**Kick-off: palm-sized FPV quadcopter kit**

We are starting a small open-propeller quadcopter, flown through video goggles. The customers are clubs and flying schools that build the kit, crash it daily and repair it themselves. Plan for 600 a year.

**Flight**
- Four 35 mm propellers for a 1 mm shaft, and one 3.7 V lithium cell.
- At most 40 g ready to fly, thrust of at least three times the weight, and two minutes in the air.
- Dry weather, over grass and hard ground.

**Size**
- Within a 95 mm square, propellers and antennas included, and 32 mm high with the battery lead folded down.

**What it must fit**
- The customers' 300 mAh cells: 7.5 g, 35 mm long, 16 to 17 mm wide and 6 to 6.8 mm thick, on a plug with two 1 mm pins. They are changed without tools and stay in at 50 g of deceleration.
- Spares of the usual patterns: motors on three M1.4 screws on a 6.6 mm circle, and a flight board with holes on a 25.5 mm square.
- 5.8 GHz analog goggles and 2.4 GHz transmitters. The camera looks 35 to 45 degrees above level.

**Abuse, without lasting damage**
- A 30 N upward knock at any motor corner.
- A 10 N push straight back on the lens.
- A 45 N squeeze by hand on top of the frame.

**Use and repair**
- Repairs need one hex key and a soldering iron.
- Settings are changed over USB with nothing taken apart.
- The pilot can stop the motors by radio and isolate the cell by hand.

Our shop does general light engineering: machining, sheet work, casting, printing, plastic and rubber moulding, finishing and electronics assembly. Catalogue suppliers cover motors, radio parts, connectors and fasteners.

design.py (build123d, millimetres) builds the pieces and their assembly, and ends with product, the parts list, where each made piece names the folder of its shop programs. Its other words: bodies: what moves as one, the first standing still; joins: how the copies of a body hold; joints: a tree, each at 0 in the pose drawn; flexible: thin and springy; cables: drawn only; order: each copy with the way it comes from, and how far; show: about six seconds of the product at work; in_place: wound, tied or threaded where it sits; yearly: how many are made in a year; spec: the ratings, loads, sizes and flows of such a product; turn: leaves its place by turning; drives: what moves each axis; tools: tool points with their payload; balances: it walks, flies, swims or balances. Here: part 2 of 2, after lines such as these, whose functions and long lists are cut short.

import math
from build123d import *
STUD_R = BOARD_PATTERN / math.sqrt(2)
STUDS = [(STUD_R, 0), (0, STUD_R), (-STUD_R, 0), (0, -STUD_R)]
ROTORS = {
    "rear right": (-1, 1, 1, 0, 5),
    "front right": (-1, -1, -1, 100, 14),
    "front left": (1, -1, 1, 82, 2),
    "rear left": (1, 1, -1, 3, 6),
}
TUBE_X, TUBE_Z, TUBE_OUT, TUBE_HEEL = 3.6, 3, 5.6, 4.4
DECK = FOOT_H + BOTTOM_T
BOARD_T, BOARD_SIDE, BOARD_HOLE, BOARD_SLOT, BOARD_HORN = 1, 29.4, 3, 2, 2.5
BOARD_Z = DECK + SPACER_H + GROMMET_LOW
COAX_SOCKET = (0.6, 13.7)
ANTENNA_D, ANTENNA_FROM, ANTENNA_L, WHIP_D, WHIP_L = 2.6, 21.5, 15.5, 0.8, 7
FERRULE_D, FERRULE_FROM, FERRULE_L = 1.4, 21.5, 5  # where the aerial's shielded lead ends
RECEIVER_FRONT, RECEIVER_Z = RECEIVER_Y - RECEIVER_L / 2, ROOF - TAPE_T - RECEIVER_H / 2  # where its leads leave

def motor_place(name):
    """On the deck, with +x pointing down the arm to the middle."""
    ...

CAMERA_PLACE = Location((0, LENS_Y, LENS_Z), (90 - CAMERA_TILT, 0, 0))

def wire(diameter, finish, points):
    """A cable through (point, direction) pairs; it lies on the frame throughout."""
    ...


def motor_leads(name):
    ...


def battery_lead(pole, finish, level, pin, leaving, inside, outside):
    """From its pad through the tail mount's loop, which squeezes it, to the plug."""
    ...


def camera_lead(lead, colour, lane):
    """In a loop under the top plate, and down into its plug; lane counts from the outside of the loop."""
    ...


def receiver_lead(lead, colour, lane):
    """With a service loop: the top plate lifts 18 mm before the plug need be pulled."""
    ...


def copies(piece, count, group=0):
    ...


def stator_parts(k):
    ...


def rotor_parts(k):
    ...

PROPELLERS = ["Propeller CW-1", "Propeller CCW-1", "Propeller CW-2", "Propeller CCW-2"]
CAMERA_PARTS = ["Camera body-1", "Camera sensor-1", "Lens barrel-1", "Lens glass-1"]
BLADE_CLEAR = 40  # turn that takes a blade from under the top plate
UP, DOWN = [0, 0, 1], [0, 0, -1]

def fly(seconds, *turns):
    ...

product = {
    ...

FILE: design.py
    # Rails: VBAT from the cell through the plug, its 22 AWG lead and the shunt, 3.7 V (4.2 full), 7 A mean and 24 A for a second, also for
    #   the speed controllers' chips; 5 V, 0.5 A from the step-up U7, for camera, receiver, video amplifier and regulator; 3.3 V, 0.25 A from
    #   the regulator U8, for the other logic.
    # Motors: rear right, front right, front left and rear left hang on the speed controllers U11 to U14 (six transistors each, 5 A,
    #   7 A peak) by three leads to J11 to J14. They have no brake and no encoder: the idle phase tells the rotor's place.
    # Sensors: the camera reaches the overlay U4 by three leads and a plug in J4; the gyro U2, the shunt R1 and the cell's divider are on the board.
    # Radio: the receiver reaches the processor's serial port by four leads and a plug in J3, and its aerial stands free behind the tail;
    #   the video antenna plugs into J5 by its coaxial lead, and sends from the moment that the cell is plugged in.
    # Stop: the radio's disarm switch, or loss of its signal, stops the motors; pulling the plug isolates the cell. As on all such
    #   aircraft there is no fuse: the processor watches the cell's voltage and current, and a stalled motor's controller shuts it off.
    #   The processor also throttles the motors back as the board nears 60 C, but leaves each of them 2 A to land with.
    "cables": [
        *[lead for name in ROTORS for lead in motor_leads(name)],
        battery_lead("plus", "#3f55b0 plastic", 1, -1, (-0.5, 0.7, 0.4), [((-6.1, 14.8, 13.6), (0.2, 0.6, 0.6))], [((-2.6, 30.4, 23), (0.1, 0.1, 1)), ((-2.3, 29.5, 32.3), (0.1, -0.15, 1))]),
        battery_lead("minus", "white plastic", -1, 1, (0.1, 0.5, 0.8), [], [((-4.7, 32.4, 21.6), (0, 0.1, 1)), ((-3.4, 31.6, 30), (0.15, -0.1, 1))]),
        *[camera_lead(lead, colour, lane) for lane, (lead, colour) in enumerate((("video", "yellow"), ("5V", "red"), ("ground", "black")))],
        *[receiver_lead(lead, colour, lane) for lane, (lead, colour) in enumerate((("ground", "black"), ("5V", "red"), ("TX", "white"), ("RX", "yellow")))],
        # The video antenna's lead ends in a U.FL plug on J5
        wire(WHIP_D, "dark grey plastic", [((*COAX_SOCKET, BOARD_Z + BOARD_T + 1.7), (1, 0.7, 0.1)), ((3.7, 17.2, 9.3), (0.1, 1, -0.7)), ((TUBE_X, ANTENNA_FROM, DECK + TUBE_Z), (0, 1, 0))]),
        # The aerial's shielded lead has a service loop too, and ends in a U.FL plug on the receiver
        wire(WHIP_D, "black plastic", [((-2.6, RECEIVER_FRONT, RECEIVER_Z), (0, -1, 0)), ((-2.6, 2.5, RECEIVER_Z), (0, -1, 0)), ((-2.6, -0.5, 14.1), (0, 0, -1)), ((-2.6, 2.5, 11.1), (0, 1, 0)),
                                       ((-2.9, 16, 9.8), (-0.1, 1, -0.3)), ((-TUBE_X, FERRULE_FROM, DECK + TUBE_Z), (0, 1, 0))]),
    ],
    "order": [
        {"put": ["Bottom plate-1"]},
        {"put": copies("Board screw", 4), "from": DOWN, "travel": 15},
        *[step for k in range(len(ROTORS)) for step in (
            {"put": stator_parts(k) + rotor_parts(k), "from": UP, "travel": 20},
            {"put": copies("Motor screw", 3, k), "from": DOWN, "travel": 10},
            {"put": [f"Motor mount-{k + 1}"], "from": DOWN, "travel": 8})],
        {"group": "board", "steps": [{"put": ["Flight board-1"]}, {"put": ["Camera socket-1", "Receiver socket-1"], "from": UP, "travel": 8},
                                     *[{"put": [f"Grommet-{k + 1}"], "from": [x / STUD_R, y / STUD_R, 0], "travel": 8} for k, (x, y) in enumerate(STUDS)]]},
        {"put": copies("Spacer", 4), "from": UP, "travel": 15},
        {"put": ["@board"], "from": UP, "travel": 25},
        # The motors' leads are now soldered to the board's open edges.
        {"put": copies("Board nut", 4), "from": UP, "travel": 15},
        {"put": copies("Standoff", 3), "from": UP, "travel": 10},
        {"put": copies("Frame screw", 3), "from": DOWN, "travel": 12},
        {"group": "camera", "steps": [{"put": ["Camera mount-1"]}, {"put": CAMERA_PARTS, "from": list(-CAMERA_PLACE.z_axis.direction), "travel": 20}]},
        {"put": ["@camera"], "from": UP, "travel": 25},
        {"put": ["Camera plug-1"], "from": UP, "travel": 10},
        {"group": "tail", "steps": [{"put": ["Antenna mount-1"]}, {"put": ["Antenna sleeve-1", "Antenna whip-1"], "from": [0, -1, 0], "travel": 25},
                                    {"put": ["Aerial-1"], "in_place": "threaded"}]},
        {"put": ["@tail"], "from": UP, "travel": 25},
        # The plug's bare wires are threaded through the tail mount before they are soldered
        {"put": ["Battery plug-1", *copies("Plug pin", 2)], "from": UP, "travel": 10},
        {"group": "roof", "steps": [{"put": ["Top plate-1"]}, {"put": ["Battery holder-1"], "from": [0, 1, 0], "travel": 32},
                                    {"put": ["Receiver tape-1"], "from": DOWN, "travel": 8}, {"put": ["Receiver-1"], "from": DOWN, "travel": 8}]},
        # The receiver's plugs go in while the top plate is still held aside.
        {"put": ["Receiver plug-1"], "from": UP, "travel": 10},
        {"put": ["@roof"], "path": [[0, 1.5, 1.2], [0, 0, 12]]},
        {"put": copies("Frame screw", 3, 1), "from": UP, "travel": 12},
        *[{"put": [propeller], "from": UP, "travel": 20, "turn": {"at": list(motor_place(name).position), "axis": UP, "angle": ROTORS[name][0] * BLADE_CLEAR}}
          for name, propeller in zip(ROTORS, PROPELLERS)],
    ],
    "show": [fly(1, 0.5, 0.5, 0.5, 0.5), fly(1, 3, 3, 3, 3), fly(1, 6, 6, 4.5, 4.5), fly(1, 9, 7.5, 6, 7.5), fly(1, 12, 9, 9, 9), fly(1, 14, 11, 11, 11)],
    "spec": {"grams": 25.5, "volts": 3.7, "mates": [["Motor base-1", "PCD 6.6"]],
             "loads": [{"on": "Motor base-2", "newtons": 30, "way": UP}, {"on": "Lens barrel-1", "newtons": 10, "way": [0, 1, 0]},
                       {"on": "Top plate-1", "newtons": 45, "way": DOWN}]},
}
